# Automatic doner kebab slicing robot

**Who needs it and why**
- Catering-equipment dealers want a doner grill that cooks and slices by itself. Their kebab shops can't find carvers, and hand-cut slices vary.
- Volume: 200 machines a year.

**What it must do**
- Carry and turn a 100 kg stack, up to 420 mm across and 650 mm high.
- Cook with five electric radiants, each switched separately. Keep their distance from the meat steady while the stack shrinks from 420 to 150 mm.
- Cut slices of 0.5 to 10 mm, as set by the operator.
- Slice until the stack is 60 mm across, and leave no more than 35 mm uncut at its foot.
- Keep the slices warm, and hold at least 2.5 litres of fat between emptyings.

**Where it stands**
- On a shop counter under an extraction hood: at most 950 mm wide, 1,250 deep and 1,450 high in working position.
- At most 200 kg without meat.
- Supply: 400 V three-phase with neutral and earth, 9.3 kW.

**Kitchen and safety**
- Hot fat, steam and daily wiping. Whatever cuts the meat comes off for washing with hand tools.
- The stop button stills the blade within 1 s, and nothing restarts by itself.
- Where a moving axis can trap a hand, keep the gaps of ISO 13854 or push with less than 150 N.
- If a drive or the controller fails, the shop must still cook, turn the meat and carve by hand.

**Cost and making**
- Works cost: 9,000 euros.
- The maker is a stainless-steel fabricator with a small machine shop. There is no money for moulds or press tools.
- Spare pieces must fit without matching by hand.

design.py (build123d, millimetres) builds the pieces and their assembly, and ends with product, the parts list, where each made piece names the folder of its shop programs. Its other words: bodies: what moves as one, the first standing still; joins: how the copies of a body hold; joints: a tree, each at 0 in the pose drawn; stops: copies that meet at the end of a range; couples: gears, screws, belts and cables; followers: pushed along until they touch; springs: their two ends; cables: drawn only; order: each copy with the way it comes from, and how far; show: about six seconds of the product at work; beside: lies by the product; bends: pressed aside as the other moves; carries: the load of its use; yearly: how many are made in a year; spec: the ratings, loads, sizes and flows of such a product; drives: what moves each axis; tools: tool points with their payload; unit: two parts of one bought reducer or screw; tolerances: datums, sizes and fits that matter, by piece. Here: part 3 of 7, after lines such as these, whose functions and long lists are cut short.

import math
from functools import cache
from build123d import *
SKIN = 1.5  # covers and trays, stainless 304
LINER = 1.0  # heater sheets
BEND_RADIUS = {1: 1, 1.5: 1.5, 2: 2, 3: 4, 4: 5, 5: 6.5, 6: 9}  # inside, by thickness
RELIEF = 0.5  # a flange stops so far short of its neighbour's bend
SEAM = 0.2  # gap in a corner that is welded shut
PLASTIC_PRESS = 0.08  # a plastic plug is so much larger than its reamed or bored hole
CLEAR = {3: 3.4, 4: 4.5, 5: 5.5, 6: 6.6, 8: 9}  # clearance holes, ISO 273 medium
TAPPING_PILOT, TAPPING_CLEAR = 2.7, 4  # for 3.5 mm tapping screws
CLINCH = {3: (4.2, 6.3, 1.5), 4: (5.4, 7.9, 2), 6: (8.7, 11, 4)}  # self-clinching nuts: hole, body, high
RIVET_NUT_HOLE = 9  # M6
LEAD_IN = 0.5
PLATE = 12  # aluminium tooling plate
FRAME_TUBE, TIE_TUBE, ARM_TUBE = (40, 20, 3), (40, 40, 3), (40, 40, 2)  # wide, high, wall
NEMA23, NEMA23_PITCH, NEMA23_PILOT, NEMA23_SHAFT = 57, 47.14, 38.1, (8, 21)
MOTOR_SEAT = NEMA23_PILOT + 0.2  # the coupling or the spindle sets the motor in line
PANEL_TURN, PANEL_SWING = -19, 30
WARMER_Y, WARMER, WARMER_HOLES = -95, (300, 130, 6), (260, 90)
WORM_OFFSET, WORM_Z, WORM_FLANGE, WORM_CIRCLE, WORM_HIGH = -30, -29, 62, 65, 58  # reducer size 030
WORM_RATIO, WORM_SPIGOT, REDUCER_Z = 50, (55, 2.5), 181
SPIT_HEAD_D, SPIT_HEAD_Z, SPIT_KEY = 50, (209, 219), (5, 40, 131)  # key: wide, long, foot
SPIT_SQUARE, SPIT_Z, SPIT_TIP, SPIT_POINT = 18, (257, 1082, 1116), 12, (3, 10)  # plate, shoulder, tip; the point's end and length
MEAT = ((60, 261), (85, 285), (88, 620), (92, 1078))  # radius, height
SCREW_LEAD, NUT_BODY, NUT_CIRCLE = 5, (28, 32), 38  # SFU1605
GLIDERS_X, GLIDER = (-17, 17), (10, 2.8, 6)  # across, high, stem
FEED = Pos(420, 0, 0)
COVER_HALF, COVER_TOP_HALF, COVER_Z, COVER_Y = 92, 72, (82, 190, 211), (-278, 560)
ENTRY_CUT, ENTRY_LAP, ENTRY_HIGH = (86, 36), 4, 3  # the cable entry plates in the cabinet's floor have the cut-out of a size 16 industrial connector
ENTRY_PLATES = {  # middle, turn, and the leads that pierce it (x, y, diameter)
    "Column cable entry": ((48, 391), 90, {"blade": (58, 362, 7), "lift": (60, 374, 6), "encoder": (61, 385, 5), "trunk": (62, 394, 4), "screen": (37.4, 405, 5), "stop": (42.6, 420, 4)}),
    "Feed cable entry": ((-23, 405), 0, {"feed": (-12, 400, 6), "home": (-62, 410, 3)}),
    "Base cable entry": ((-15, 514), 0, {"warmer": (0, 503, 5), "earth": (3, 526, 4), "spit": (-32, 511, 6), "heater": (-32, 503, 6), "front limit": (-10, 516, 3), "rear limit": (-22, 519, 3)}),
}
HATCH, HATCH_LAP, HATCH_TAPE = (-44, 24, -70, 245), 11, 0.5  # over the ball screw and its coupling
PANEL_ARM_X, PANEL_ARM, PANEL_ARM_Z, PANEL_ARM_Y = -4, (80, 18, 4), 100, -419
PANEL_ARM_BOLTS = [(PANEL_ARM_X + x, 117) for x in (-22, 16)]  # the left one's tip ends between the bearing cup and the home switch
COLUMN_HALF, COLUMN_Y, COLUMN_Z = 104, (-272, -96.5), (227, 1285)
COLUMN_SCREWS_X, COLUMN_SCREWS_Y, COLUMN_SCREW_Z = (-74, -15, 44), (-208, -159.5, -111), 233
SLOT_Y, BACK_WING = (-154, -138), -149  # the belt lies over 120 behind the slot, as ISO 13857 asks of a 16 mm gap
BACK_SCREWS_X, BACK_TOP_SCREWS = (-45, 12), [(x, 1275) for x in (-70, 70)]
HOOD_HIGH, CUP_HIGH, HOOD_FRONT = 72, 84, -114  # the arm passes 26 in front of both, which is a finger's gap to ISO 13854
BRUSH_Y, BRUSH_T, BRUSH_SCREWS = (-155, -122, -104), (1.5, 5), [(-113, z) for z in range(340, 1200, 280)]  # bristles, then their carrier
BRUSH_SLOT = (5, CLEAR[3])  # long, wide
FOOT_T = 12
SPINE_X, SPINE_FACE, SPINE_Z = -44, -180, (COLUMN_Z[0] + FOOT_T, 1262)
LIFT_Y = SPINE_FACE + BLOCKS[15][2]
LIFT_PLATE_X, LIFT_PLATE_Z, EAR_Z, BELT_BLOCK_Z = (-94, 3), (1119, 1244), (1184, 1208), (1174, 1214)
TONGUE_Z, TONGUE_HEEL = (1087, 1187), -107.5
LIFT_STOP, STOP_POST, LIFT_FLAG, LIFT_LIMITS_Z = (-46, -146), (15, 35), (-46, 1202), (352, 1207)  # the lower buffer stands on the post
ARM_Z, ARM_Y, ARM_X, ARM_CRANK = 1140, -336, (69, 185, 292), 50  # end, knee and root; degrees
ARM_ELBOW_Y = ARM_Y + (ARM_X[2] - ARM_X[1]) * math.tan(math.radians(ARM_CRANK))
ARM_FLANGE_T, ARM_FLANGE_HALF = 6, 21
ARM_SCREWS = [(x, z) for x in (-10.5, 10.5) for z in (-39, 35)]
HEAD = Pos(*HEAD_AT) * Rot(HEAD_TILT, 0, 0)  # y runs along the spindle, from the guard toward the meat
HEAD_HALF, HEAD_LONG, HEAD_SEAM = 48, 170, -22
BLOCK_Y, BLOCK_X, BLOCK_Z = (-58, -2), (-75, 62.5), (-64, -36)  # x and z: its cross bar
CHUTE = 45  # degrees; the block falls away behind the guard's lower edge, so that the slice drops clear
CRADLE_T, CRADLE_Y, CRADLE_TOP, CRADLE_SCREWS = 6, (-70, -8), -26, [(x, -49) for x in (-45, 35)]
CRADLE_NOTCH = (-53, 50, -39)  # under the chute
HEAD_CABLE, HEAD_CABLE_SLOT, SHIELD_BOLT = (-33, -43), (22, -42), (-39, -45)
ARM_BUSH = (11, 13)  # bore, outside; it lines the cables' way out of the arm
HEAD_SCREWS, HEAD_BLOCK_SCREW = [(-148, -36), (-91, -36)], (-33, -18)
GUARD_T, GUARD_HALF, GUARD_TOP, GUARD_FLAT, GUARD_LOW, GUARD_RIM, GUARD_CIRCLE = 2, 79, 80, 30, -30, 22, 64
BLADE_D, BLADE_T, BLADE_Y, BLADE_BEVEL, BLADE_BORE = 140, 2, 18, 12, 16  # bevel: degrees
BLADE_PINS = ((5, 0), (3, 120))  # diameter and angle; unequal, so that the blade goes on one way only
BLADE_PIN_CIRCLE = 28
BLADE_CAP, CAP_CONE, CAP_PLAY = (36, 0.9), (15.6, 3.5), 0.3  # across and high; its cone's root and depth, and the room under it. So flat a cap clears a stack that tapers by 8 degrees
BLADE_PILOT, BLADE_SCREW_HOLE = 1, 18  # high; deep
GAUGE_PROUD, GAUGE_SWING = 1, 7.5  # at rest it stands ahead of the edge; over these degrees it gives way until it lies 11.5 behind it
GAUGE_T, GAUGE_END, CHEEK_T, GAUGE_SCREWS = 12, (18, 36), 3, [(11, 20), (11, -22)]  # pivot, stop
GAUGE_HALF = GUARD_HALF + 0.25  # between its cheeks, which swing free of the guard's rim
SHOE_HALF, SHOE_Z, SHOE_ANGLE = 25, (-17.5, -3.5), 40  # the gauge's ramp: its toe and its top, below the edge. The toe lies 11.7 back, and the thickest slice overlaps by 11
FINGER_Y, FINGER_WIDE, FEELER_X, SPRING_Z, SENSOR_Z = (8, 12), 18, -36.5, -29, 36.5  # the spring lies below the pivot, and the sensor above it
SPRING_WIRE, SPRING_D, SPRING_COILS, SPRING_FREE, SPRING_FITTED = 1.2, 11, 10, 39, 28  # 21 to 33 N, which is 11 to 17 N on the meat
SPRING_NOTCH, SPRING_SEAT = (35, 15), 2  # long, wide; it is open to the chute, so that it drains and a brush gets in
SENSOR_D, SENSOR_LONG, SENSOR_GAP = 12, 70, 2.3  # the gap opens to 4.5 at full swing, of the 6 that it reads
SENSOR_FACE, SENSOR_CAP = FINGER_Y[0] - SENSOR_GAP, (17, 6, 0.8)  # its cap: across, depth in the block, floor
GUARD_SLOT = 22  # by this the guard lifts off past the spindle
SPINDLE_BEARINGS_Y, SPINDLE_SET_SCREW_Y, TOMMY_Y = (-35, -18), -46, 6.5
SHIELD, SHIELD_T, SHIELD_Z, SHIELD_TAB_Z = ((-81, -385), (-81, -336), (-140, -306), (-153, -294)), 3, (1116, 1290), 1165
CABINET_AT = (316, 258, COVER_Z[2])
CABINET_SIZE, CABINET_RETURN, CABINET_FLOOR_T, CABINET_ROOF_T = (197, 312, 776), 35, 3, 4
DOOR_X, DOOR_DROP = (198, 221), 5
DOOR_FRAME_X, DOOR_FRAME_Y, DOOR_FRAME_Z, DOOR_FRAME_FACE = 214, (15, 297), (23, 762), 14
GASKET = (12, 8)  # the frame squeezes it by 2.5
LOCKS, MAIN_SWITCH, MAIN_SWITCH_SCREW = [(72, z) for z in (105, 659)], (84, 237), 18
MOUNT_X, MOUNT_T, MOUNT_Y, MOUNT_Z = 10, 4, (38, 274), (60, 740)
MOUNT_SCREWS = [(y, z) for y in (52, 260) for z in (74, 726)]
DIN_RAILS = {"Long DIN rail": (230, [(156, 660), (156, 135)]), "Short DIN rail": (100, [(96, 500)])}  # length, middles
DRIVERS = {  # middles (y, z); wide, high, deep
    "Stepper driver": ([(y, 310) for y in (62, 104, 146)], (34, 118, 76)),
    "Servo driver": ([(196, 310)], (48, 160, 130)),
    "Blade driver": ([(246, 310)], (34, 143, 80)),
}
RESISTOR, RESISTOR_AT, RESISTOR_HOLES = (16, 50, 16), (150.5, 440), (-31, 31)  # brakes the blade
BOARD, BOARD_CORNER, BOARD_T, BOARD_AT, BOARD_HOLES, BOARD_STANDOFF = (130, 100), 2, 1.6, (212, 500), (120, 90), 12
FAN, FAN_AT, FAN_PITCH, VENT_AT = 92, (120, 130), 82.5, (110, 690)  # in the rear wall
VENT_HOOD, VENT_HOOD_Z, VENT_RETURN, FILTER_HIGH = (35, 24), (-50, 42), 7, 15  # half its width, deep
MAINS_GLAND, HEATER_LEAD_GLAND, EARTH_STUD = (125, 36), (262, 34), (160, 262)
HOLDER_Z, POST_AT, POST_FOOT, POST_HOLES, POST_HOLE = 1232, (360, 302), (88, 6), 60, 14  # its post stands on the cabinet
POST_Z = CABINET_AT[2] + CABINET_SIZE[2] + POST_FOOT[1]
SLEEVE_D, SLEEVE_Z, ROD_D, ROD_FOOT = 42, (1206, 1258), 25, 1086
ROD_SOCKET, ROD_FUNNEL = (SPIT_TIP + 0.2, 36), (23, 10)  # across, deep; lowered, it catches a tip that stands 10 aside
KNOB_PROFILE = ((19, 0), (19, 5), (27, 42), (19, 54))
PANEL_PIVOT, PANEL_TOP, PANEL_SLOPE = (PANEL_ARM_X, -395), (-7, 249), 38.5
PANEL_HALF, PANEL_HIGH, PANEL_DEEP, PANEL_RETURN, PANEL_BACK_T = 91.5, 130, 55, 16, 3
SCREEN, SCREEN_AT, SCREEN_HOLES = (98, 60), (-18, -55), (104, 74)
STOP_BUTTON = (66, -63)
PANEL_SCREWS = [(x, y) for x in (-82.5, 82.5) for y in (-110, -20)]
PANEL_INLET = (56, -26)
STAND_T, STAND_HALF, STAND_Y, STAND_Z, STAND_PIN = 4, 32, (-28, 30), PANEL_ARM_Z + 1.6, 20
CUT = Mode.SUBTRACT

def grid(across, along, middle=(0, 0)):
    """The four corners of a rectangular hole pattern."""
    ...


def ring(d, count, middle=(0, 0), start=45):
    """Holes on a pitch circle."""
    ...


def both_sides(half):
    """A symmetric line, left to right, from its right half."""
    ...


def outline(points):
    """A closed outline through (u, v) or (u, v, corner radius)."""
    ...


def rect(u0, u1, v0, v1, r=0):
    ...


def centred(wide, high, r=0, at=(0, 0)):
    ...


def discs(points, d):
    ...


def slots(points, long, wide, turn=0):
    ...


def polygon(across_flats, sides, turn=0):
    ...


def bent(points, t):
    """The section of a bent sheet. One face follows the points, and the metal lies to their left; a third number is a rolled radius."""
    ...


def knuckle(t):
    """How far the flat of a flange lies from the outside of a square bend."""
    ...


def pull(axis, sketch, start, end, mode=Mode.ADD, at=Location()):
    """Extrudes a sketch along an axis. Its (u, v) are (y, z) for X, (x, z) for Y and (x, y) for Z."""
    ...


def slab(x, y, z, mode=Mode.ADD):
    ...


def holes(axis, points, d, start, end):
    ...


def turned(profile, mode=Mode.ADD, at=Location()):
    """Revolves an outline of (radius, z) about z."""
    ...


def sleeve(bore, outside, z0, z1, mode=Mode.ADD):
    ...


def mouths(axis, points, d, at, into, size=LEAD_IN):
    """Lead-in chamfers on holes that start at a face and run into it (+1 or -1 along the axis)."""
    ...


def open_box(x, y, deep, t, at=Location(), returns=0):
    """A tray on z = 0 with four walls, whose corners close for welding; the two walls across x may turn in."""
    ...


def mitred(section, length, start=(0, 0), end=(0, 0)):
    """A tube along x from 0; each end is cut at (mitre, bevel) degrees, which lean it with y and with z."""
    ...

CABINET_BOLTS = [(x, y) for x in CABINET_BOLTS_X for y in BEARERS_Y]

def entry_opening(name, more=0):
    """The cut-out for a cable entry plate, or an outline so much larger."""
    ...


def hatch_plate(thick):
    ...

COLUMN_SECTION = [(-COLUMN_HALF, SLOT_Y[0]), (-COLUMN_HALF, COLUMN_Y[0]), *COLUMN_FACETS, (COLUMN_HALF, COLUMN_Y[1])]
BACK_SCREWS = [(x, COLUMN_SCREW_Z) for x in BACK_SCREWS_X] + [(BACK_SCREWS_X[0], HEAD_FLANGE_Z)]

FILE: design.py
def make_column_cover():
    """z = 0 stands on the saddle. It is open at the rear, and comes off toward the front."""
    z = COLUMN_SCREW_Z - COLUMN_Z[0]
    with BuildPart() as part:
        pull("Z", bent(COLUMN_SECTION, SKIN), 0, COLUMN_Z[1] - COLUMN_Z[0] - SKIN)
        holes("Y", [(x, z) for x in COLUMN_SCREWS_X], CLEAR[5], COLUMN_Y[0], COLUMN_Y[0] + SKIN)
        holes("X", [(y, z) for y in COLUMN_SCREWS_Y], CLEAR[5], COLUMN_HALF - SKIN, COLUMN_HALF)
    return part.part


def make_column_cap():
    """Its top is z = 0; the back is screwed to its rear flange."""
    rear, half, inset = COLUMN_Y[1], 84, knuckle(SKIN) + RELIEF
    with BuildPart() as part:
        pull("Z", outline([(x, y, 3) for x, y in COLUMN_SECTION[1:] + [(-COLUMN_HALF, rear)]]), -SKIN, 0)
        slab((-half - SKIN, half + SKIN), (rear - inset, rear), (-SKIN, 0), CUT)
        pull("X", bent([(rear, -17), (rear, 0), (rear - 10, 0)], SKIN), -half, half)
        holes("Y", [(x, z - COLUMN_Z[1]) for x, z in BACK_TOP_SCREWS], TAPPING_PILOT, rear - SKIN, rear)
    return part.part


def make_column_back():
    """Its wing stands out behind the arm and keeps heat and fat from the slot; the cover laps over its right flange."""
    y, right, low = COLUMN_Y[1] + SKIN, COLUMN_HALF - SKIN - SEAM, COLUMN_Z[0]
    lowered = lambda points: [(x, z - low) for x, z in points]
    with BuildPart() as part:
        pull("Z", bent([(right - knuckle(SKIN) - RELIEF, y), (BACK_WING, y), (BACK_WING, y - 16)], SKIN), 0, COLUMN_Z[1] - low)
        pull("Z", bent([(right, y - 16), (right, y), (right - 10, y)], SKIN), FOOT_T + 1, COLUMN_Z[1] - low - 3)
        holes("Y", lowered(BACK_SCREWS), CLEAR[5], y - SKIN, y)
        holes("Y", lowered(BACK_TOP_SCREWS), 4, y - SKIN, y)
        pull("Y", slots([(20, z) for z in range(180, 260, 14)], 70, 5), y - SKIN, y, CUT)  # air for the servo
    return part.part


def make_slot_lip():
    """The column's inner wall behind the slot. The brush hangs from the round top hole, and its other screws stand in upright slots."""
    *lower, top = [(y, z - SPINE_Z[0] - 1) for y, z in BRUSH_SCREWS]
    with BuildPart() as part:
        pull("Z", bent([(16 - COLUMN_HALF, COLUMN_Y[1]), (-COLUMN_HALF, COLUMN_Y[1]), (-COLUMN_HALF, SLOT_Y[1])], SKIN), 0, COLUMN_Z[1] - SPINE_Z[0] - 3)
        holes("X", [top], CLEAR[3], -COLUMN_HALF, SKIN - COLUMN_HALF)
        pull("X", slots(lower, *BRUSH_SLOT, turn=90), -COLUMN_HALF, SKIN - COLUMN_HALF, CUT)
    return part.part


def slot_cover(high):
    left, right, rear, inset = BACK_WING + 2, -COLUMN_HALF - 1, COLUMN_Y[1], knuckle(SKIN) + RELIEF
    pull("X", bent([(rear, high), (HOOD_FRONT, high), (HOOD_FRONT, 0), (rear, 0)], SKIN), left + inset, right)
    pull("Z", bent([(left, rear - 4), (left, HOOD_FRONT), (right, HOOD_FRONT)], SKIN), inset, high - inset)


def make_slot_hood():
    with BuildPart() as part:
        slot_cover(HOOD_HIGH)
    return part.part


def make_slot_cup():
    with BuildPart() as part:
        slot_cover(CUP_HIGH)
    return part.part


# ================================================================ arm and knife head
ARM_FLANGE_Y = LIFT_Y - ARM_FLANGE_T
KNEE, ELBOW = ARM_CRANK / 2, (90 - ARM_CRANK) / 2
ARM_LENGTHS = (ARM_X[1] - ARM_X[0], (ARM_X[2] - ARM_X[1]) / math.cos(math.radians(ARM_CRANK)), ARM_FLANGE_Y - ARM_ELBOW_Y)
ARM_CUTS = (((0, 0), (-KNEE, 0)), ((KNEE, 0), (-ELBOW, 0)), ((ELBOW, 0), (0, 0)))


def make_arm_front():
    with BuildPart() as part:
        mitred(ARM_TUBE, ARM_LENGTHS[0], *ARM_CUTS[0])
    return part.part


def make_arm_diagonal():
    with BuildPart() as part:
        mitred(ARM_TUBE, ARM_LENGTHS[1], *ARM_CUTS[1])
    return part.part


def make_arm_root():
    with BuildPart() as part:
        mitred(ARM_TUBE, ARM_LENGTHS[2], *ARM_CUTS[2])
    return part.part


def make_arm_flange():
    """Its slots set the knife's height."""
    with BuildPart() as part:
        pull("Y", rect(-ARM_FLANGE_HALF, ARM_FLANGE_HALF, TONGUE_Z[0] - ARM_Z, TONGUE_Z[1] - ARM_Z, 3), 0, ARM_FLANGE_T)
        pull("Y", centred(28, 32, 3), 0, ARM_FLANGE_T, CUT)
        pull("Y", slots(ARM_SCREWS, 13, CLEAR[6], 90), 0, ARM_FLANGE_T, CUT)
    return part.part


def make_arm_end():
    """Closes the arm, and is turned to the head's tilt."""
    front, low = CRADLE_Y[0], BLOCK_Z[0] - CRADLE_T - 3
    with BuildPart() as part:
        pull("X", outline([(front, low, 3), (-1, low, 3), (-1, GUARD_LOW - 2), (-7, CRADLE_TOP), (front, CRADLE_TOP, 3)]), ARM_X[0] - CRADLE_T, ARM_X[0])
        holes("X", [HEAD_CABLE], ARM_BUSH[1], ARM_X[0] - CRADLE_T, ARM_X[0])
    return part.part

def make_head_cradle():
    """Welded to the arm's end; the head lies in it, and the shield is bolted to its upright."""
    left, low = BLOCK_X[0] - CRADLE_T, BLOCK_Z[0] - CRADLE_T
    with BuildPart() as part:
        pull("Y", bent([(left, CRADLE_TOP), (left, low), (ARM_X[0] - CRADLE_T, low)], CRADLE_T), *CRADLE_Y)
        pull("Z", rect(*CRADLE_NOTCH, CRADLE_Y[1] + 20, 10), low, BLOCK_Z[0], CUT)
        holes("Z", CRADLE_SCREWS, CLEAR[6], low, BLOCK_Z[0])
        holes("X", [SHIELD_BOLT], CLEAR[6], left, BLOCK_X[0])
    return part.part


GUARD_SCREWS = ring(GUARD_CIRCLE, 3, start=90)
BLADE_PINS_AT = [ring(BLADE_PIN_CIRCLE, 1, start=turn) for _, turn in BLADE_PINS]
SPRING_AT, SENSOR_AT = (FEELER_X, SPRING_Z), (FEELER_X, SENSOR_Z)
SPRING_FLOOR = FINGER_Y[0] - SPRING_FITTED


def spring_notch():
    long, wide = SPRING_NOTCH
    return slots([(FEELER_X, SPRING_Z - (long - wide) / 2)], long, wide, 90)


def make_head_block():
    """Bearing housing and motor mount of the knife; it also holds the gauge's spring and sensor."""
    (left, right), (low, bar), (front, rear), half = BLOCK_X, BLOCK_Z, BLOCK_Y, HEAD_HALF - SKIN
    chute = (GUARD_LOW - low) / math.tan(math.radians(CHUTE))
    with BuildPart() as part:
        pull("Y", outline([(left, low, 9.5), (right, low, 6), (right, bar), (half, bar, 8.5), (half, half, 4), (-half, half, 4), (-half, bar, 8.5), (left, bar)]), front, rear)
        pull("X", outline([(rear, GUARD_LOW), (rear, low), (rear - chute, low)]), left, right, CUT)
        holes("Y", [(0, 0)], 28, front, rear)
        holes("Y", [(0, 0)], 32, SPINDLE_BEARINGS_Y[0], rear)
        holes("Y", [(0, 0)], MOTOR_SEAT, front, SPINDLE_BEARINGS_Y[0] - 8)
        mouths("Y", [(0, 0)], 32, rear, -1)
        mouths("Y", [(0, 0)], MOTOR_SEAT, front, 1)
        holes("Y", grid(NEMA23_PITCH, NEMA23_PITCH), 5, front, front + 15)
        holes("Y", GUARD_SCREWS, 4, rear - 12, rear)
        pull("Y", spring_notch(), SPRING_FLOOR + SPRING_SEAT, rear, CUT)
        holes("Y", [SPRING_AT], SPRING_D + 0.5, SPRING_FLOOR, rear)
        holes("Y", [SENSOR_AT], SENSOR_D, front, rear)
        holes("Y", [SENSOR_AT], SENSOR_D + 0.5, front + 16, rear)
        holes("Y", [SENSOR_AT], SENSOR_CAP[0], rear - SENSOR_CAP[1], rear)
        pull("Y", slots([HEAD_CABLE_SLOT], 44, 14), front, HEAD_CABLE[0] + 6, CUT)  # the cables turn toward the motor
        holes("X", [HEAD_CABLE], ARM_BUSH[0], 36, right)
        holes("X", [SHIELD_BOLT], 6, left, left + 19)
        for s in (-1, 1):
            holes("X", [HEAD_BLOCK_SCREW], 4, s * half, s * (half - 11))
        holes("Z", CRADLE_SCREWS, 6, low, low + 14)
        holes("Z", [(0, SPINDLE_SET_SCREW_Y - 2)], 8, 10, half)  # for the spindle's set screw
    return part.part


def make_spindle():
    """z runs toward the meat."""
    clip, shoulder, end, c = SPINDLE_BEARINGS_Y[0], SPINDLE_BEARINGS_Y[1] + 9, BLOCK_Y[0] + 4, LEAD_IN
    top, sink = BLADE_Y + BLADE_PILOT, CAP_CONE[0] / 2 - BLADE_T + BLADE_PILOT + CAP_PLAY
    floor = top - BLADE_SCREW_HOLE
    with BuildPart() as part:
        turned([(4 + c, end), (7.5 - c, end), (7.5, end + c), (7.5, clip - 1.1), (7.15, clip - 1.1), (7.15, clip), (7.5, clip), (7.5, shoulder), (9.4, shoulder), (10, shoulder + 1),
                (10, BLADE_Y - 6), (20, BLADE_Y - 6), (20, BLADE_Y), (7.98, BLADE_Y), (7.98, top), (sink, top), (3, top + 3 - sink), (3, floor), (0, floor), (0, end + 20), (4, end + 20), (4, end + c)])
        holes("Y", [(0, SPINDLE_SET_SCREW_Y - 2)], 4, -8, 0)
        for (d, _), spot in zip(BLADE_PINS, BLADE_PINS_AT):
            holes("Z", spot, d, BLADE_Y - 6, BLADE_Y)
        for s in (-1, 1):
            holes("X", [(0, TOMMY_Y)], 4.5, s * 5.5, s * 10)  # a bar holds the spindle while the blade is changed
    return part.part


SPACER_LONG = SPINDLE_BEARINGS_Y[1] - SPINDLE_BEARINGS_Y[0] - 9


def make_inner_spacer():
    with BuildPart() as part:
        sleeve(15.1, 19.5, 0, SPACER_LONG)
    return part.part


def make_outer_spacer():
    with BuildPart() as part:
        sleeve(27, 31.9, 0, SPACER_LONG)
    return part.part


def make_blade():
    """Flat toward the meat, and bevelled behind; two pins in the spindle drive it."""
    r = BLADE_D / 2
    with BuildPart() as part:
        turned([(BLADE_BORE / 2, 0), (r - BLADE_T / math.tan(math.radians(BLADE_BEVEL)), 0), (r, BLADE_T), (BLADE_BORE / 2, BLADE_T)])
        for (d, _), spot in zip(BLADE_PINS, BLADE_PINS_AT):
            holes("Z", spot, d + 0.2, 0, BLADE_T)
    return part.part


def make_blade_cap():
    """Dished into the blade's bore, so that its countersunk screw lies flush. z = 0 bears on the blade."""
    (across, high), (root, deep), bore, sink = BLADE_CAP, CAP_CONE, CLEAR[6] / 2, HEADS["ISO10642"][6][0] / 2
    with BuildPart() as part:
        turned([(bore, -deep), (root / 2 - deep, -deep), (root / 2, 0), (across / 2, 0), (across / 2, high), (sink, high), (bore, high + bore - sink)])
    return part.part


def make_blade_guard():
    """Six-sided, with a rim round the blade's upper half. With the blade and three screws out, it lifts off for washing."""
    corners = [(GUARD_HALF, GUARD_LOW), (GUARD_HALF, GUARD_FLAT), (GUARD_FLAT, GUARD_TOP), (-GUARD_FLAT, GUARD_TOP), (-GUARD_HALF, GUARD_FLAT), (-GUARD_HALF, GUARD_LOW)]
    k, gap = knuckle(GUARD_T) + RELIEF, knuckle(GUARD_T) * math.tan(math.radians(22.5)) + RELIEF
    with BuildPart() as part:
        pull("Y", outline([(x - math.copysign(k if abs(x) == GUARD_HALF else k * 0.4, x), z - (k if z == GUARD_TOP else k * 0.4 * (z > 0))) for x, z in corners]), -GUARD_T, 0)
        for a, b in zip(corners, corners[1:]):
            way = Vector(b[0] - a[0], 0, b[1] - a[1])
            side = Plane((a[0], 0, a[1]), x_dir=way, z_dir=way.cross(Vector(0, 1, 0))).location
            pull("X", bent([(-GUARD_T, 10), (-GUARD_T, 0), (GUARD_RIM, 0)], GUARD_T), gap * (a[1] > GUARD_LOW), way.length - gap * (b[1] > GUARD_LOW), at=side)
        pull("Y", slots([(0, GUARD_LOW)], GUARD_SLOT - 2 * GUARD_LOW, GUARD_SLOT, 90), -GUARD_T, 0, CUT)
        holes("Y", GUARD_SCREWS, CLEAR[4], -GUARD_T, 0)
        pull("Y", spring_notch(), -GUARD_T, 0, CUT)
        holes("Y", [SENSOR_AT], SENSOR_CAP[0] + 1, -GUARD_T, 0)
        holes("X", GAUGE_SCREWS, CLINCH[4][0], -GUARD_HALF, GUARD_HALF)
    return part.part


BLADE_EDGE = (HEAD * Pos(0, BLADE_Y + BLADE_T, -BLADE_D / 2)).position
GAUGE = Pos(BLADE_EDGE) * Pos(0, GAUGE_PROUD, 0)  # upright, under the edge's lowest point
SHOE_BACK = (SHOE_Z[1] - SHOE_Z[0]) * math.tan(math.radians(SHOE_ANGLE))


def make_slice_gauge(ramp=True):
    """Rides on the meat ahead of the edge, on a spring; its face is y = 0. The feed follows the stack by keeping it pressed back one slice, 0.5 to 10, as set on the screen.

    Its underside is a ramp, so that the stack's top or a ledge swings it open on the way down.
    """
    toe, top = SHOE_Z
    with BuildPart() as part:
        pull("Y", outline(both_sides([(SHOE_HALF, toe, 10), *[(GAUGE_HALF, z) for z in GAUGE_END]])), -GAUGE_T, 0)
        holes("Y", [(0, BLADE_D / 2)], BLADE_D + 5, -GAUGE_T, 0)
        if ramp:
            pull("X", outline([(0, top), (-SHOE_BACK, toe), (0, toe)]), -GAUGE_HALF, GAUGE_HALF, CUT)
    return part.part


def make_gauge_cheek():
    """Hangs the gauge on the guard's rim; the ends of its curved slot are the gauge's stops."""
    (y, z), (_, stop) = GAUGE_SCREWS
    low, high = (tuple((HEAD.inverse() * GAUGE * Pos(0, 0, end)).position)[1:] for end in GAUGE_END)
    with BuildPart() as part:
        pull("X", outline([(y - 7, z + 7, 6), (y - 7, stop - 4, 6), (y - 3.5, stop - 9, 6), (y - 3.5, low[1] + 2, 3), low, high, (y + 7, z + 7, 6)]), 0, CHEEK_T)
        holes("X", [(y, z)], 7.2, 0, CHEEK_T)
        with BuildSketch(Plane.YZ):
            with BuildLine(mode=Mode.PRIVATE) as track:
                CenterArc((y, z), z - stop, -90 + 0.1, GAUGE_SWING - 0.2)
            SlotArc(track.wire(), 7.2)
        extrude(amount=CHEEK_T, dir=(1, 0, 0), mode=CUT)
    return part.part


def make_gauge_finger():
    """Reaches from the left cheek up behind the blade, where the spring pushes it and the sensor reads it."""
    left, right, top, root = FEELER_X - FINGER_WIDE / 2, FEELER_X + FINGER_WIDE / 2, SENSOR_Z + FINGER_WIDE / 2, (GUARD_LOW - 15, GUARD_LOW - 3.5)
    with BuildPart() as part:
        pull("Y", outline([(-GAUGE_HALF, root[0]), (left - 8, root[0], 10), (right, SPRING_Z - 8, 5), (right, top, 5), (left, top, 5), (left, root[1], 4), (-GAUGE_HALF, root[1])]), *FINGER_Y)
        holes("Y", [SPRING_AT], 8, *FINGER_Y)
    return part.part


def make_gauge_spring():
    with BuildPart() as part:
        sleeve(SPRING_D - 2 * SPRING_WIRE, SPRING_D, 0, SPRING_FITTED)
    return part.part


def make_head_cover():
    h, inset, front = HEAD_HALF, knuckle(SKIN) + RELIEF, -HEAD_LONG
    with BuildPart() as part:
        pull("Y", bent([(h, -h), (h, h), (-h, h), (-h, -h)], SKIN), front + inset, HEAD_SEAM)
        pull("X", bent([(front + 10, h), (front, h), (front, -h)], SKIN), inset - h, h - inset)
        slab((SKIN + SEAM - h, h - SKIN - SEAM), (front, front + SKIN), (-h, h - inset))
        for s in (-1, 1):
            slab((s * h, s * (h - SKIN)), (front + SKIN + SEAM, front + 10), (-h, h - inset))
        pull("X", rect(BLOCK_Y[0] - 0.5, 5, -60, BLOCK_Z[1] + 9, 2), -h, h, CUT)
        holes("X", HEAD_SCREWS + [HEAD_BLOCK_SCREW], CLEAR[4], -h, h)
    return part.part


def make_head_floor():
    x = HEAD_HALF - SKIN
    with BuildPart() as part:
        pull("Y", bent(both_sides([(x, -HEAD_HALF), (x, 20 - HEAD_HALF)]), 2), SKIN + 0.5 - HEAD_LONG, BLOCK_Y[0] - 0.5)
        holes("X", HEAD_SCREWS, CLINCH[4][0], -x, x)
    return part.part


SHIELD_BOLT_AT = HEAD * Pos(0, *SHIELD_BOLT)


def make_splash_shield():
    """Keeps what the blade throws off from the cook; z = 0 is its lower edge."""
    high, tab, bolt = SHIELD_Z[1] - SHIELD_Z[0], SHIELD_TAB_Z - SHIELD_Z[0], SHIELD_BOLT_AT.position
    (x, front), (_, knee) = SHIELD[:2]
    with BuildPart() as part:
        pull("Z", bent(SHIELD, SHIELD_T), 0, high)
        pull("X", outline([(front - 1, tab), (knee - 14, tab, 3), (knee - 14, high + 1), (front - 1, high + 1)]), x - SHIELD_T, x, CUT)
        holes("X", [(bolt.Y, bolt.Z - SHIELD_Z[0])], CLEAR[6], x - SHIELD_T, x)
        fold = Vector(*SHIELD[3]) - Vector(*SHIELD[2])
        edge = Pos(*SHIELD[3], 0) * Rot(0, 0, math.degrees(math.atan2(fold.Y, fold.X)))
        for z, s in ((0, 1), (high, -1)):
            pull("Y", outline([(-11, z), (0, z + s * 11), (0, z)]), -SHIELD_T - 1, SHIELD_T + 1, CUT, edge)
    return part.part


# ================================================================ cabinet
IN_CABINET = (FEED.position.X - CABINET_AT[0], -CABINET_AT[1])  # from the horizontal unit's x and y to the cabinet's
POST_SCREWS = grid(POST_HOLES, POST_HOLES, POST_AT)
FAN_SCREWS = grid(FAN_PITCH, FAN_PITCH, FAN_AT)
DIN_SCREWS = [(y + s * (long / 2 - 8), z) for long, middles in DIN_RAILS.values() for y, z in middles for s in (-1, 1)]
DRIVER_SCREWS = [(y, z + s * (size[1] / 2 + 6)) for middles, size in DRIVERS.values() for y, z in middles for s in (-1, 1)]
BOARD_SCREWS = grid(*BOARD_HOLES[::-1], BOARD_AT)
RESISTOR_SCREWS = [(RESISTOR_AT[0], RESISTOR_AT[1] + v) for v in RESISTOR_HOLES]
MAIN_SWITCH_SCREWS = grid(2 * MAIN_SWITCH_SCREW, 2 * MAIN_SWITCH_SCREW, MAIN_SWITCH)


def make_cabinet_shell():
    wide, deep, high = CABINET_SIZE
    section = [(wide, deep - CABINET_RETURN), (wide, deep), (0, deep), (0, 0), (wide, 0), (wide, CABINET_RETURN)]
    with BuildPart() as part:
        pull("Z", bent(section, SKIN), CABINET_FLOOR_T, high - CABINET_ROOF_T)
        holes("X", MOUNT_SCREWS, 8.7, 0, SKIN)
        holes("X", [HEATER_LEAD_GLAND], 20.2, 0, SKIN)
        holes("Y", [MAINS_GLAND], 20.2, deep - SKIN, deep)
        holes("Y", FAN_SCREWS, CLEAR[4], deep - SKIN, deep)
        pull("Y", slots([(x, z + v) for x, z in (FAN_AT, VENT_AT) for v in range(-30, 31, 10)], 60, 5), deep - SKIN, deep, CUT)
    return part.part


def cabinet_end(t):
    """Floor or roof: a plate on z = 0 with a sill at the door. Its seams and bend reliefs are welded tight."""
    wide, deep, _ = CABINET_SIZE
    flat, gap = wide - knuckle(t) - 3, CABINET_RETURN + SEAM
    pull("Y", bent([(0, 0), (wide, 0), (wide, 28)], t), gap, deep - gap)
    slab((0, flat), (gap - t, deep - gap + t), (0, t))
    pull("Z", outline([(0, 0, 3), (wide, 0, 3), (wide, gap - t), (0, gap - t)]), 0, t)
    pull("Z", outline([(0, deep, 3), (wide, deep, 3), (wide, deep - gap + t), (0, deep - gap + t)]), 0, t)


def make_cabinet_floor():
    dx, dy = IN_CABINET
    with BuildPart() as part:
        cabinet_end(CABINET_FLOOR_T)
        holes("Z", [(x + dx, y + dy) for x, y in CABINET_BOLTS], CLEAR[6], 0, CABINET_FLOOR_T)
        for name in ENTRY_PLATES:
            pull("Z", Pos(dx, dy) * entry_opening(name), 0, CABINET_FLOOR_T, CUT)
    return part.part


ROOF_AT = Pos(0, *CABINET_SIZE[1:]) * Rot(180, 0, 0)


def make_cabinet_roof():
    """Drawn upside down, as it is bent."""
    with BuildPart() as part:
        cabinet_end(CABINET_ROOF_T)
        holes("Z", [(x - CABINET_AT[0], CABINET_AT[1] + CABINET_SIZE[1] - y) for x, y in POST_SCREWS], CLINCH[6][0], 0, CABINET_ROOF_T)
    return part.part


def make_cabinet_door():
    outside = Plane((DOOR_X[1], 0, 0), x_dir=(0, 0, 1), z_dir=(-1, 0, 0)).location
    with BuildPart() as part:
        open_box((-DOOR_DROP, CABINET_SIZE[2]), (0, CABINET_SIZE[1]), DOOR_X[1] - DOOR_X[0], SKIN, outside)
        face = (DOOR_X[1] - SKIN, DOOR_X[1])
        holes("X", LOCKS, 22.2, *face)
        holes("X", [MAIN_SWITCH], 10, *face)
        holes("X", MAIN_SWITCH_SCREWS, CLEAR[4], *face)
    return part.part


def round_the_door(inset):
    """An outline so far inside the door frame's."""
    return rect(DOOR_FRAME_Y[0] + inset, DOOR_FRAME_Y[1] - inset, DOOR_FRAME_Z[0] + inset, DOOR_FRAME_Z[1] - inset, 5)


def make_door_frame():
    """Welded tight round the opening, it stands inside the door's rim. Its walls are a gutter for what runs in at the rim, and its face takes the gasket."""
    face = Plane((DOOR_FRAME_X, 0, 0), x_dir=(0, 0, 1), z_dir=(-1, 0, 0)).location
    with BuildPart() as part:
        open_box(DOOR_FRAME_Z, DOOR_FRAME_Y, DOOR_FRAME_X - CABINET_SIZE[0], LINER, face)
        pull("X", round_the_door(DOOR_FRAME_FACE), DOOR_FRAME_X - LINER, DOOR_FRAME_X, CUT)
    return part.part


def make_vent_hood():
    """Keeps splashes from the slots in the rear wall, y = 0."""
    (half, deep), (low, top), inset = VENT_HOOD, VENT_HOOD_Z, knuckle(LINER) + RELIEF
    with BuildPart() as part:
        pull("Z", bent(both_sides([(half, deep), (half, 0), (half - VENT_RETURN, 0)])[::-1], LINER), low, top - inset)
        pull("X", bent([(deep, top - 10), (deep, top), (0, top)], LINER), inset - half, half - inset)
        for s in (-1, 1):
            slab((s * half, s * (half - LINER)), (inset, deep - inset), (top - inset, top - LINER - SEAM))
    return part.part


def make_mounting_plate():
    """Left bare, so that it earths and cools the drivers."""
    with BuildPart() as part:
        pull("X", rect(*MOUNT_Y, *MOUNT_Z, 3), 0, MOUNT_T)
        holes("X", MOUNT_SCREWS, CLEAR[6], 0, MOUNT_T)
        holes("X", DIN_SCREWS + DRIVER_SCREWS + RESISTOR_SCREWS, 4, 0, MOUNT_T)
        holes("X", BOARD_SCREWS, 4.2, 0, MOUNT_T)
    return part.part


def make_controller_board():
    """The bare board: processor, step outputs, switch inputs and the link to the screen."""
    with BuildPart() as part:
        pull("Z", centred(*BOARD, BOARD_CORNER), 0, BOARD_T)
        holes("Z", grid(*BOARD_HOLES), 3.2, 0, BOARD_T)
    return part.part


# ================================================================ top holder
HOLDER_NOSE = 7  # the arm's end, from the spit's axis
HOLDER_LENGTHS = (HOLDER_Z - POST_Z, POST_AT[0], POST_AT[1] - HOLDER_NOSE)
HOLDER_CUTS = (((0, 0), (0, -45)), ((0, 45), (45, 0)), ((45, 0), (0, 0)))


def make_post_foot():
    """Its wide holes let the holder be set 4 each way, plumb over the spit, once the machine is levelled."""
    with BuildPart() as part:
        pull("Z", centred(POST_FOOT[0], POST_FOOT[0], 6), 0, POST_FOOT[1])
        holes("Z", grid(POST_HOLES, POST_HOLES), POST_HOLE, 0, POST_FOOT[1])
        holes("Z", [(0, 0)], 10, 0, POST_FOOT[1])  # vents the tube
    return part.part


def make_holder_post():
    with BuildPart() as part:
        mitred(ARM_TUBE, HOLDER_LENGTHS[0], *HOLDER_CUTS[0])
    return part.part


def make_holder_beam():
    with BuildPart() as part:
        mitred(ARM_TUBE, HOLDER_LENGTHS[1], *HOLDER_CUTS[1])
    return part.part


def make_holder_arm():
    with BuildPart() as part:
        mitred(ARM_TUBE, HOLDER_LENGTHS[2], *HOLDER_CUTS[2])
        holes("Z", [(POST_AT[1], 0)], SLEEVE_D, -ARM_TUBE[1], ARM_TUBE[1])
    return part.part


def make_holder_sleeve():
    r, bore, long, c = SLEEVE_D / 2, ROD_D / 2 + 0.05, SLEEVE_Z[1] - SLEEVE_Z[0], LEAD_IN
    with BuildPart() as part:
        turned([(bore + c, 0), (r - 1, 0), (r, 1), (r, long - 1), (r - 1, long), (bore + c, long), (bore, long - c), (bore, c)])
        holes("X", [(0, HOLDER_Z - SLEEVE_Z[0])], 6, -r, 0)
    return part.part


def make_holder_rod():
    """Its socket steadies the spit's tip; it is hardened, so that the two don't gall. z = 0 is its lower end."""
    r, top, bore, deep = ROD_D / 2, SLEEVE_Z[1] - ROD_FOOT, ROD_SOCKET[0] / 2, ROD_SOCKET[1]
    with BuildPart() as part:
        turned([(ROD_FUNNEL[0] / 2, 0), (r - 0.3, 0), (r, 0.3), (r, top), (3.9, top), (3.9, top + 3), (5, top + 3), (5, top + 17), (4, top + 18), (0, top + 18),
                (0, deep + bore / math.tan(math.radians(59))), (bore, deep), (bore, ROD_FUNNEL[1])])
    return part.part


def make_holder_knob():
    (r0, z0), (r1, z1), (r2, z2), (r3, z3) = KNOB_PROFILE
    with BuildPart() as part:
        turned([(5, z0), (r0, z0), (r1, z1), (r2, z2, 8), (r3, z3, 8), (0, z3), (0, 24), (5, 24)])
    return part.part


# ================================================================ touch panel
PANEL_INSIDE = Rot(180, 0, 0)
SCREEN_SCREWS = grid(*SCREEN_HOLES, SCREEN_AT)


def make_panel_box():
    with BuildPart() as part:
        open_box((-PANEL_HALF, PANEL_HALF), (0, PANEL_HIGH), PANEL_DEEP, SKIN, PANEL_INSIDE, PANEL_RETURN)
        pull("Z", centred(*SCREEN, 1, SCREEN_AT), -SKIN, 0, CUT)
        holes("Z", [STOP_BUTTON], 22.3, -SKIN, 0)  # IEC 60947-5-1
        holes("Z", PANEL_SCREWS, CLINCH[3][0], -PANEL_DEEP, SKIN - PANEL_DEEP)
    return part.part


def make_panel_back():
    with BuildPart() as part:
        pull("Z", rect(1 - PANEL_HALF, PANEL_HALF - 1, -PANEL_HIGH, 0, 3), -PANEL_BACK_T, 0)
        holes("Z", PANEL_SCREWS, CLEAR[3], -PANEL_BACK_T, 0)
        holes("Z", [PANEL_INLET], 16.2, -PANEL_BACK_T, 0)
    return part.part


def panel_back_z(y):
    """The height of the panel's underside at y from the pivot."""
    slope = math.radians(PANEL_SLOPE)
    return PANEL_TOP[1] + (y - PANEL_TOP[0]) * math.tan(slope) - (PANEL_DEEP + PANEL_BACK_T) / math.cos(slope)


def make_panel_stand():
    """Turns on the panel arm."""
    front, rear = STAND_Y
    with BuildPart() as part:
        pull("X", bent([(14, panel_back_z(14) - STAND_Z), (front, panel_back_z(front) - STAND_Z), (front, 0), (rear, 0)], STAND_T), -STAND_HALF, STAND_HALF)
        holes("Z", [(0, 0)], 8.2, 0, STAND_T)
        with BuildSketch():
            with BuildLine(mode=Mode.PRIVATE) as track:
                CenterArc((0, 0), STAND_PIN, 90 - PANEL_SWING, 2 * PANEL_SWING)
            SlotArc(track.wire(), 8.2)
        extrude(amount=STAND_T, dir=(0, 0, 1), mode=CUT)
    return part.part


def make_panel_arm():
    """A channel with a nose and a bolting flange; its walls butt on the cap. The pivot is its origin, on its top."""
    half, (_, deep, t) = PANEL_ARM[0] / 2, PANEL_ARM
    nose, root, inset = PANEL_ARM_Y - PANEL_PIVOT[1], COVER_Y[0] - 2 - PANEL_PIVOT[1], knuckle(t) + RELIEF
    with BuildPart() as part:
        pull("Y", bent([(half, -deep), (half, 0), (-half, 0), (-half, -deep)], t), nose + inset, root - inset)
        pull("X", bent([(root - t, 34), (root - t, 0), (nose, 0), (nose, -deep)], t), inset - half, half - inset)
        for s in (-1, 1):
            slab((s * half, s * (half - t)), (root - inset, root), (-deep, -inset))
        holes("Z", [(0, 0)], 8.2, -t, 0)
        holes("Z", [(0, STAND_PIN)], 8, -t, 0)
        holes("Y", [(x - PANEL_ARM_X, z - PANEL_ARM_Z) for x, z in PANEL_ARM_BOLTS], CLEAR[6], root - t, root)
    return part.part


# ================================================================ standard parts
HEADS = {  # across, high, key
    "ISO4762": {3: (5.5, 3, 2.5), 4: (7, 4, 3), 5: (8.5, 5, 4), 6: (10, 6, 5), 8: (13, 8, 6)},
    "ISO7380": {3: (5.7, 1.65, 2), 4: (7.6, 2.2, 2.5), 5: (9.5, 2.75, 3), 6: (10.5, 3.3, 4)},
    "ISO10642": {6: (13.44, 3.72, 4)},
    "ISO4017": {6: (10, 4, 0), 8: (13, 5.3, 0)},
    "ISO4026": {4: (0, 0, 2), 5: (0, 0, 2.5)},
    "TAPPING": {3.5: (6.6, 2.9, 2)},
}
NUTS = {"ISO4032 M5": (8, 4.7), "ISO4032 M6": (10, 5.2), "ISO4032 M8": (13, 6.8), "ISO4032 M10": (16, 8.4), "ISO4035 M8": (13, 4), "ISO4035 M10": (16, 5), "ISO7040 M8": (13, 6.8), "DIN1587 M5": (8, 4)}
WASHERS = {"ISO7089 M5": (5.3, 10, 1), "ISO7089 M8": (8.4, 16, 1.6), "ISO7093 M5": (5.3, 15, 1.2), "ISO7094 M6": (6.6, 22, 2), "DIN137 M5": (5.3, 10, 0.5), "DIN137 M8": (8.4, 16, 0.5), "NYLON M8x30": (8.4, 30, 1.6)}
STANDOFFS = {3: 4.2, 6: 8.7}
SHOULDERS = {4: (7, 3.5, 12, 5), 6: (8, 6, 13, 3.1)}  # shoulder screws: the shoulder across and long, the head across and high
BEARINGS = {"6000": (10, 15.1, 26, 8), "6002": (15, 20.4, 32, 9), "3005": (25, 32, 47, 16)}


@cache
def standard(name):
    """A screw, nut, washer or pin, by its standard's name."""
    kind, size = name.split()
    d, long = (*map(float, size.lstrip("M").split("x")), 0)[:2]
    with BuildPart() as part:
        if kind in HEADS:
            across, high, key = HEADS[kind][d]
            r, shank = across / 2, [(0, -long), (0.38 * d, -long), (d / 2, 0.12 * d - long)]
            head = {"ISO4762": [(d / 2, 0), (r, 0), (r, 0.9 * high), (r - 0.1 * high, high), (0, high)], "ISO10642": [(d / 2, -high), (r, 0), (0, 0)],
                    "ISO4017": [(d / 2, 0), (0, 0)], "ISO4026": [(d / 2, 0), (0, 0)]}
            turned(shank + head.get(kind, [(d / 2, 0), (r, 0), (r, 0.2 * high), (0.75 * r, 0.75 * high), (0.4 * r, high), (0, high)]))
            top = high * (kind not in ("ISO10642", "ISO4026"))
            if key:
                pull("Z", polygon(key, 6), top - 0.35 * d, top, CUT)
            else:
                pull("Z", polygon(across, 6), 0, high)
        elif name in NUTS:
            across, high = NUTS[name]
            pull("Z", polygon(across, 6), 0, high)
            if kind == "DIN1587":
                turned([(0, high), (3.8, high), (3.8, 10, 3.7), (0, 10)])
            if kind == "ISO7040":
                turned([(0, high), (6.1, high), (5.2, 9.2), (0, 9.2)])
            holes("Z", [(0, 0)], d, 0, 6 if kind == "DIN1587" else 10)
        elif name in WASHERS:
            sleeve(*WASHERS[name][:2], 0, WASHERS[name][2])
        elif kind in ("STANDOFF", "WELDBUSH"):
            sleeve(d, STANDOFFS[d] if kind == "STANDOFF" else 2 * d, 0, long)
        elif kind == "CLINCH":
            hole, body, high = CLINCH[d]
            turned([(d / 2, -0.9), (hole / 2, -0.9), (hole / 2, 0), (body / 2, 0), (body / 2, high), (d / 2, high)])
        elif kind == "RIVETNUT":
            r = RIVET_NUT_HOLE / 2
            turned([(d / 2, -long), (r, -long), (r, -LEAD_IN), (r + LEAD_IN, 0), (d / 2, 0)])
        elif kind == "WELDSTUD":
            turned([(0, 0), (d / 2 + 0.75, 0), (d / 2 + 0.75, 0.8), (d / 2, 0.8), (d / 2, long - 0.1 * d), (0.4 * d, long), (0, long)])
        elif kind == "SHOULDER":
            shoulder, step, across, high = SHOULDERS[d]
            turned([(0, -long), (d / 2, -long), (d / 2, -step), (shoulder / 2, -step), (shoulder / 2, 0), (across / 2, 0), (across / 2, high, 0.8), (0, high)])
            slab((-0.6, 0.6), (-across, across), (high - 1.5, high), CUT)
        elif kind == "BALL":
            Sphere(d / 2)
        else:
            turned([(0, 0), (0.4 * d, 0), (d / 2, 0.1 * d), (d / 2, long - 0.1 * d), (0.4 * d, long), (0, long)])
    return part.part


@cache
def bush(bore, outside, long):
    """Bearing rings, plain bushes, seals and other plain rings, standing on z = 0."""
    with BuildPart() as part:
        sleeve(bore, outside, 0, long)
    return part.part


def ball_row(number, play):
    """The line between a bearing's rings."""
    _, middle, _, wide = BEARINGS[number]
    r, z = middle / 2 + play, wide / 2
    return [(r, 0), (r, z - 0.8), (r - 0.4, z - 0.4), (r - 0.4, z + 0.4), (r, z + 0.8), (r, wide)]


@cache
def inner_ring(number):
    bore, _, _, wide = BEARINGS[number]
    with BuildPart() as part:
        turned([(bore / 2, wide), (bore / 2, 0), *ball_row(number, 0)])
    return part.part


@cache
def outer_ring(number):
    _, _, outside, wide = BEARINGS[number]
    with BuildPart() as part:
        turned([(outside / 2, wide), (outside / 2, 0), *ball_row(number, 0.03)])
    return part.part


def make_circlip():
    with BuildPart() as part:
        pull("Z", discs([(0, 0)], 19.4) - discs([(0, 0)], 14.3) - rect(-1.5, 1.5, 0, 12), 0, 1)
    return part.part


@cache
def lip_seal(bore, outside):
    """7 wide; its open side looks down."""
    with BuildPart() as part:
        turned([(bore / 2, 2), (bore / 2 + 1.5, 2), (bore / 2 + 1.5, 5), (outside / 2 - 2, 5), (outside / 2 - 2, 0), (outside / 2, 0), (outside / 2, 7), (bore / 2, 7)])
    return part.part


@cache
def thin_nut(d, across, high):
    with BuildPart() as part:
        pull("Z", polygon(across, 6), 0, high)
        holes("Z", [(0, 0)], d, 0, high)
    return part.part


@cache
def gland(d):
    """Cable gland; its thread points to -z."""
    with BuildPart() as part:
        pull("Z", polygon(d + 4, 6), 0, 4)
        turned([(0, -8), (d / 2, -8), (d / 2, 6), (d / 2 + 2, 6), (d / 2 + 2, 25, 4), (0, 25)])
        holes("Z", [(0, 0)], d - 5.5, -8, 25)
    return part.part


@cache
def buffer(across, high):
    """Rubber buffer with an M5 stud."""
    with BuildPart() as part:
        turned([(0, -6), (2.5, -6), (2.5, 0), (across / 2, 0), (across / 2, high, 1.5), (0, high)])
    return part.part


@cache
def make_stop_post():
    """A round spacer, M5, with a stud below and a thread above."""
    (across, long), r = STOP_POST, 2.5
    with BuildPart() as part:
        turned([(0, -8), (r, -8), (r, 0), (across / 2, 0), (across / 2, long), (r, long), (r, long - 10), (0, long - 10)])
    return part.part


def hex_spacer(long):
    """M4, with a stud below and a thread above."""
    with BuildPart() as part:
        pull("Z", polygon(7, 6), 0, long)
        pull("Z", discs([(0, 0)], 4), -5, 0)
        holes("Z", [(0, 0)], 4, long - 8, long)
    return part.part

def make_parallel_key():
    with BuildPart() as part:
        pull("X", slots([(0, SPIT_KEY[1] / 2)], SPIT_KEY[1], SPIT_KEY[0], 90), 0, SPIT_KEY[0])
    return part.part


def make_glider():
    across, high, stem = GLIDER
    r = (stem + PLASTIC_PRESS) / 2
    with BuildPart() as part:
        turned([(0, -6), (r - LEAD_IN, -6), (r, LEAD_IN - 6), (r, 0), (across / 2, 0), (across / 2, high, 1.5), (0, high)])
    return part.part


def make_foot_pad():
    with BuildPart() as part:
        turned([(0, 0), (25, 0), (25, 4), (21, 8), (19, 9), (12, 19, 3), (6, 19), (6, 9), (0, 9)])
    return part.part


def foot_stud(tip):
    with BuildPart() as part:
        turned([(0, 9), (6, 9), (6, 19), (5, 19), (5, tip - 1), (4, tip), (0, tip)])
        pull("Z", polygon(12, 6), 19, 24)
    return part.part


@cache
def tube_plug(wide, high, wall):
    with BuildPart() as part:
        pull("Z", centred(wide, high, 1.5 * wall), 0, 3)
        pull("Z", centred(wide - 2 * wall, high - 2 * wall, 0.5 * wall), -11, 0)
    return part.part


@cache
def grommet(long, wide, corner, wall):
    """Lines an opening in a wall; its flange lies on z = 0."""
    def opening(more):
        return discs([(0, 0)], wide + 2 * more) if long == wide else centred(long + 2 * more, wide + 2 * more, corner + more)

    with BuildPart() as part:
        pull("Z", opening(2), 0, 1)
        pull("Z", opening(0), -wall, 0)
        pull("Z", opening(-1), -wall, 1, CUT)
    return part.part


BRUSH_X, BRUSH_Z = SKIN - COLUMN_HALF, (SPINE_Z[0] + 1, COLUMN_Z[1] - 2)
BRISTLES_X, BRISTLES_Z, BRUSH_ROOT = (BRUSH_X + 0.5, BRUSH_X + 0.5 + BRUSH_T[0]), (BRUSH_Z[0] + 1, BRUSH_Z[1] - 1), BRUSH_Y[1] + 5


def make_slot_seal():
    """A strip brush, which closes the column's slot against fat and fingers. Where the tongue parts its bristles they are drawn cut away."""
    with BuildPart() as part:
        slab(BRISTLES_X, (BRUSH_Y[0], BRUSH_ROOT), BRISTLES_Z)
        slab(BRISTLES_X, (BRUSH_Y[0], LIFT_Y + PLATE + 0.5), (LIFT_PLATE_Z[0] - 7, TONGUE_Z[1] + 7), CUT)
    return part.part


def make_brush_carrier():
    with BuildPart() as part:
        slab((BRUSH_X, BRUSH_X + BRUSH_T[1]), BRUSH_Y[1:], BRUSH_Z)
        slab(BRISTLES_X, (BRUSH_Y[1], BRUSH_ROOT), BRISTLES_Z, CUT)
        holes("X", BRUSH_SCREWS, 3, BRUSH_X, BRUSH_X + BRUSH_T[1])
    return part.part


def make_door_gasket():
    (wide, thick), inside, edge = GASKET, DOOR_X[1] - SKIN, knuckle(LINER)
    with BuildPart() as part:
        pull("X", round_the_door(edge) - round_the_door(edge + wide), inside - thick, inside)
    return part.part


def make_hatch_gasket():
    with BuildPart() as part:
        hatch_plate(HATCH_TAPE)
        pull("Z", rect(*HATCH, 6), 0, HATCH_TAPE, CUT)
    return part.part


def make_vent_filter():
    (half, deep), low = VENT_HOOD, VENT_HOOD_Z[0]
    with BuildPart() as part:
        pull("Z", rect(LINER - half, half - LINER, LINER, deep - LINER, BEND_RADIUS[LINER]), low, low + FILTER_HIGH)
        slab((VENT_RETURN - half, half - VENT_RETURN), (0, LINER), (low, low + FILTER_HIGH))
    return part.part


def make_arm_bush():
    with BuildPart() as part:
        sleeve(*ARM_BUSH, -CRADLE_T, 0)
    return part.part


def entry_plate(name):
    """Shuts an opening in the cabinet's floor, z = 0."""
    with BuildPart() as part:
        pull("Z", entry_opening(name, ENTRY_LAP), 0, ENTRY_HIGH)
        pull("Z", entry_opening(name), -CABINET_FLOOR_T, 0)
        pull("Z", entry_opening(name, -1.5), -CABINET_FLOOR_T, ENTRY_HIGH - 2, CUT)
        for x, y, d in ENTRY_PLATES[name][2].values():
            holes("Z", [(x, y)], d, 0, ENTRY_HIGH)
    return part.part


def make_heating_plate():
    with BuildPart() as part:
        pull("Z", centred(*WARMER[:2], 5), 0, WARMER[2])
        holes("Z", grid(*WARMER_HOLES), 4, 0, WARMER[2] - 1)
    return part.part


def make_meat():
    with BuildPart() as part:
        loft([Plane.XY.offset(z - MEAT[0][1]) * polygon(2 * r, 16, 11.25) for r, z in MEAT], ruled=True)
        pull("Z", centred(SPIT_SQUARE, SPIT_SQUARE), 0, MEAT[-1][1], CUT)
    return part.part


# ================================================================ motors, gearing and guides
@cache
def motor_case(square, pitch, long, pilot, shaft):
    """The flange's face is z = 0, and the shaft points to +z. The last fifth holds the encoder, with the socket on -y."""
    flange = 5 if square == NEMA23 else 8
    with BuildPart() as part:
        pull("Z", centred(square, square, 4), -flange, 0)
        pull("Z", polygon(square, 8, 22.5), -0.78 * long, -flange)
        pull("Z", polygon(square - 3, 8, 22.5), -long, -0.78 * long)
        pull("Z", discs([(0, 0)], pilot), 0, 1.6)
        pull("Y", centred(22, 14, 2, (0, 10 - long)), -square / 2 - 4, 0)
        holes("Z", grid(pitch, pitch), 5.3, -flange, 0)
        holes("Z", [(0, 0)], shaft + 0.1, 8 - long, 2)
        holes("Z", [(0, 0)], square / 2 + 1, -0.65 * long - 0.1, -11.9)
    return part.part


@cache
def motor_rotor(square, long, shaft, reach):
    with BuildPart() as part:
        pull("Z", discs([(0, 0)], shaft), 9 - long, reach)
        pull("Z", discs([(0, 0)], square / 2), -0.65 * long, -12)
        slab((-shaft, shaft), (shaft / 2 - 0.5, shaft), (5, reach), CUT)  # flat
    return part.part


def make_worm_case():
    """Its upper face is z = 0, on the output's axis; the motor's flange looks toward +y."""
    worm = (WORM_OFFSET, WORM_Z)
    with BuildPart() as part:
        pull("Z", rect(-57, 40, -40, 40, 10), -WORM_HIGH, 0)
        pull("Z", discs([(0, 0)], WORM_SPIGOT[0] - 0.04), 0, WORM_SPIGOT[1])
        pull("Y", discs([worm], 44), 40, WORM_FLANGE - 8)
        pull("Y", centred(NEMA23, NEMA23, 4, worm), WORM_FLANGE - 8, WORM_FLANGE)
        holes("Z", [(0, 0)], 25.1, -WORM_HIGH, WORM_SPIGOT[1])
        holes("Z", [(0, 0)], 47, WORM_Z - 8.1, WORM_Z + 8.1)
        holes("Y", [worm], 14.1, -30.1, WORM_FLANGE)
        holes("Y", [worm], 19, 24.9, 32.1)
        holes("Y", [worm], NEMA23_PILOT + 0.05, WORM_FLANGE - 2, WORM_FLANGE)
        holes("Y", grid(NEMA23_PITCH, NEMA23_PITCH, worm), 5, WORM_FLANGE - 8, WORM_FLANGE)
        holes("Z", ring(WORM_CIRCLE, 4), 6, -13, 0)
    return part.part


def make_worm():
    worm = [(WORM_OFFSET, WORM_Z)]
    with BuildPart() as part:
        pull("Y", discs(worm, 14), -30, WORM_FLANGE - 3)
        pull("Y", discs(worm, 18), 25, 32)
        holes("Y", worm, NEMA23_SHAFT[0], WORM_FLANGE - 22, WORM_FLANGE)
    return part.part


def make_worm_wheel():
    with BuildPart() as part:
        sleeve(14, 25, -WORM_HIGH, 0)
        sleeve(14, 45.9, WORM_Z - 8, WORM_Z + 8)
        slab((0, 9.3), (-SPIT_KEY[0] / 2, SPIT_KEY[0] / 2), (-WORM_HIGH, 0), CUT)
    return part.part


@cache
def ball_screw(long):
    """z = 0 is the shoulder at the fixed bearing; the motor lies toward +z."""
    with BuildPart() as part:
        turned([(0, -long - 10), (4.5, -long - 10), (5, -long - 9.5), (5, -long - 1), (7, -long - 1), (7, 2 - long), (8, 3 - long), (8, 0), (6, 0), (6, 25), (5, 25), (5, 38.5), (4.5, 39), (0, 39)])
    return part.part


@cache
def ball_nut():
    """Its flange stands on z = 0."""
    with BuildPart() as part:
        pull("Z", discs([(0, 0)], 48) & centred(40, 48), 0, 10)
        pull("Z", discs([(0, 0)], NUT_BODY[0]), -NUT_BODY[1], 0)
        holes("Z", [(0, 0)], 16.06, -NUT_BODY[1], 10)
        holes("Z", ring(NUT_CIRCLE, 4) + ring(NUT_CIRCLE, 2, start=90), CLEAR[5], 0, 10)
    return part.part


def make_fixed_inner():
    with BuildPart() as part:
        turned([(6, 0), (9, 0), (9, 2), (11, 4), (11, 12), (9, 14), (9, 16), (6, 16)])
    return part.part
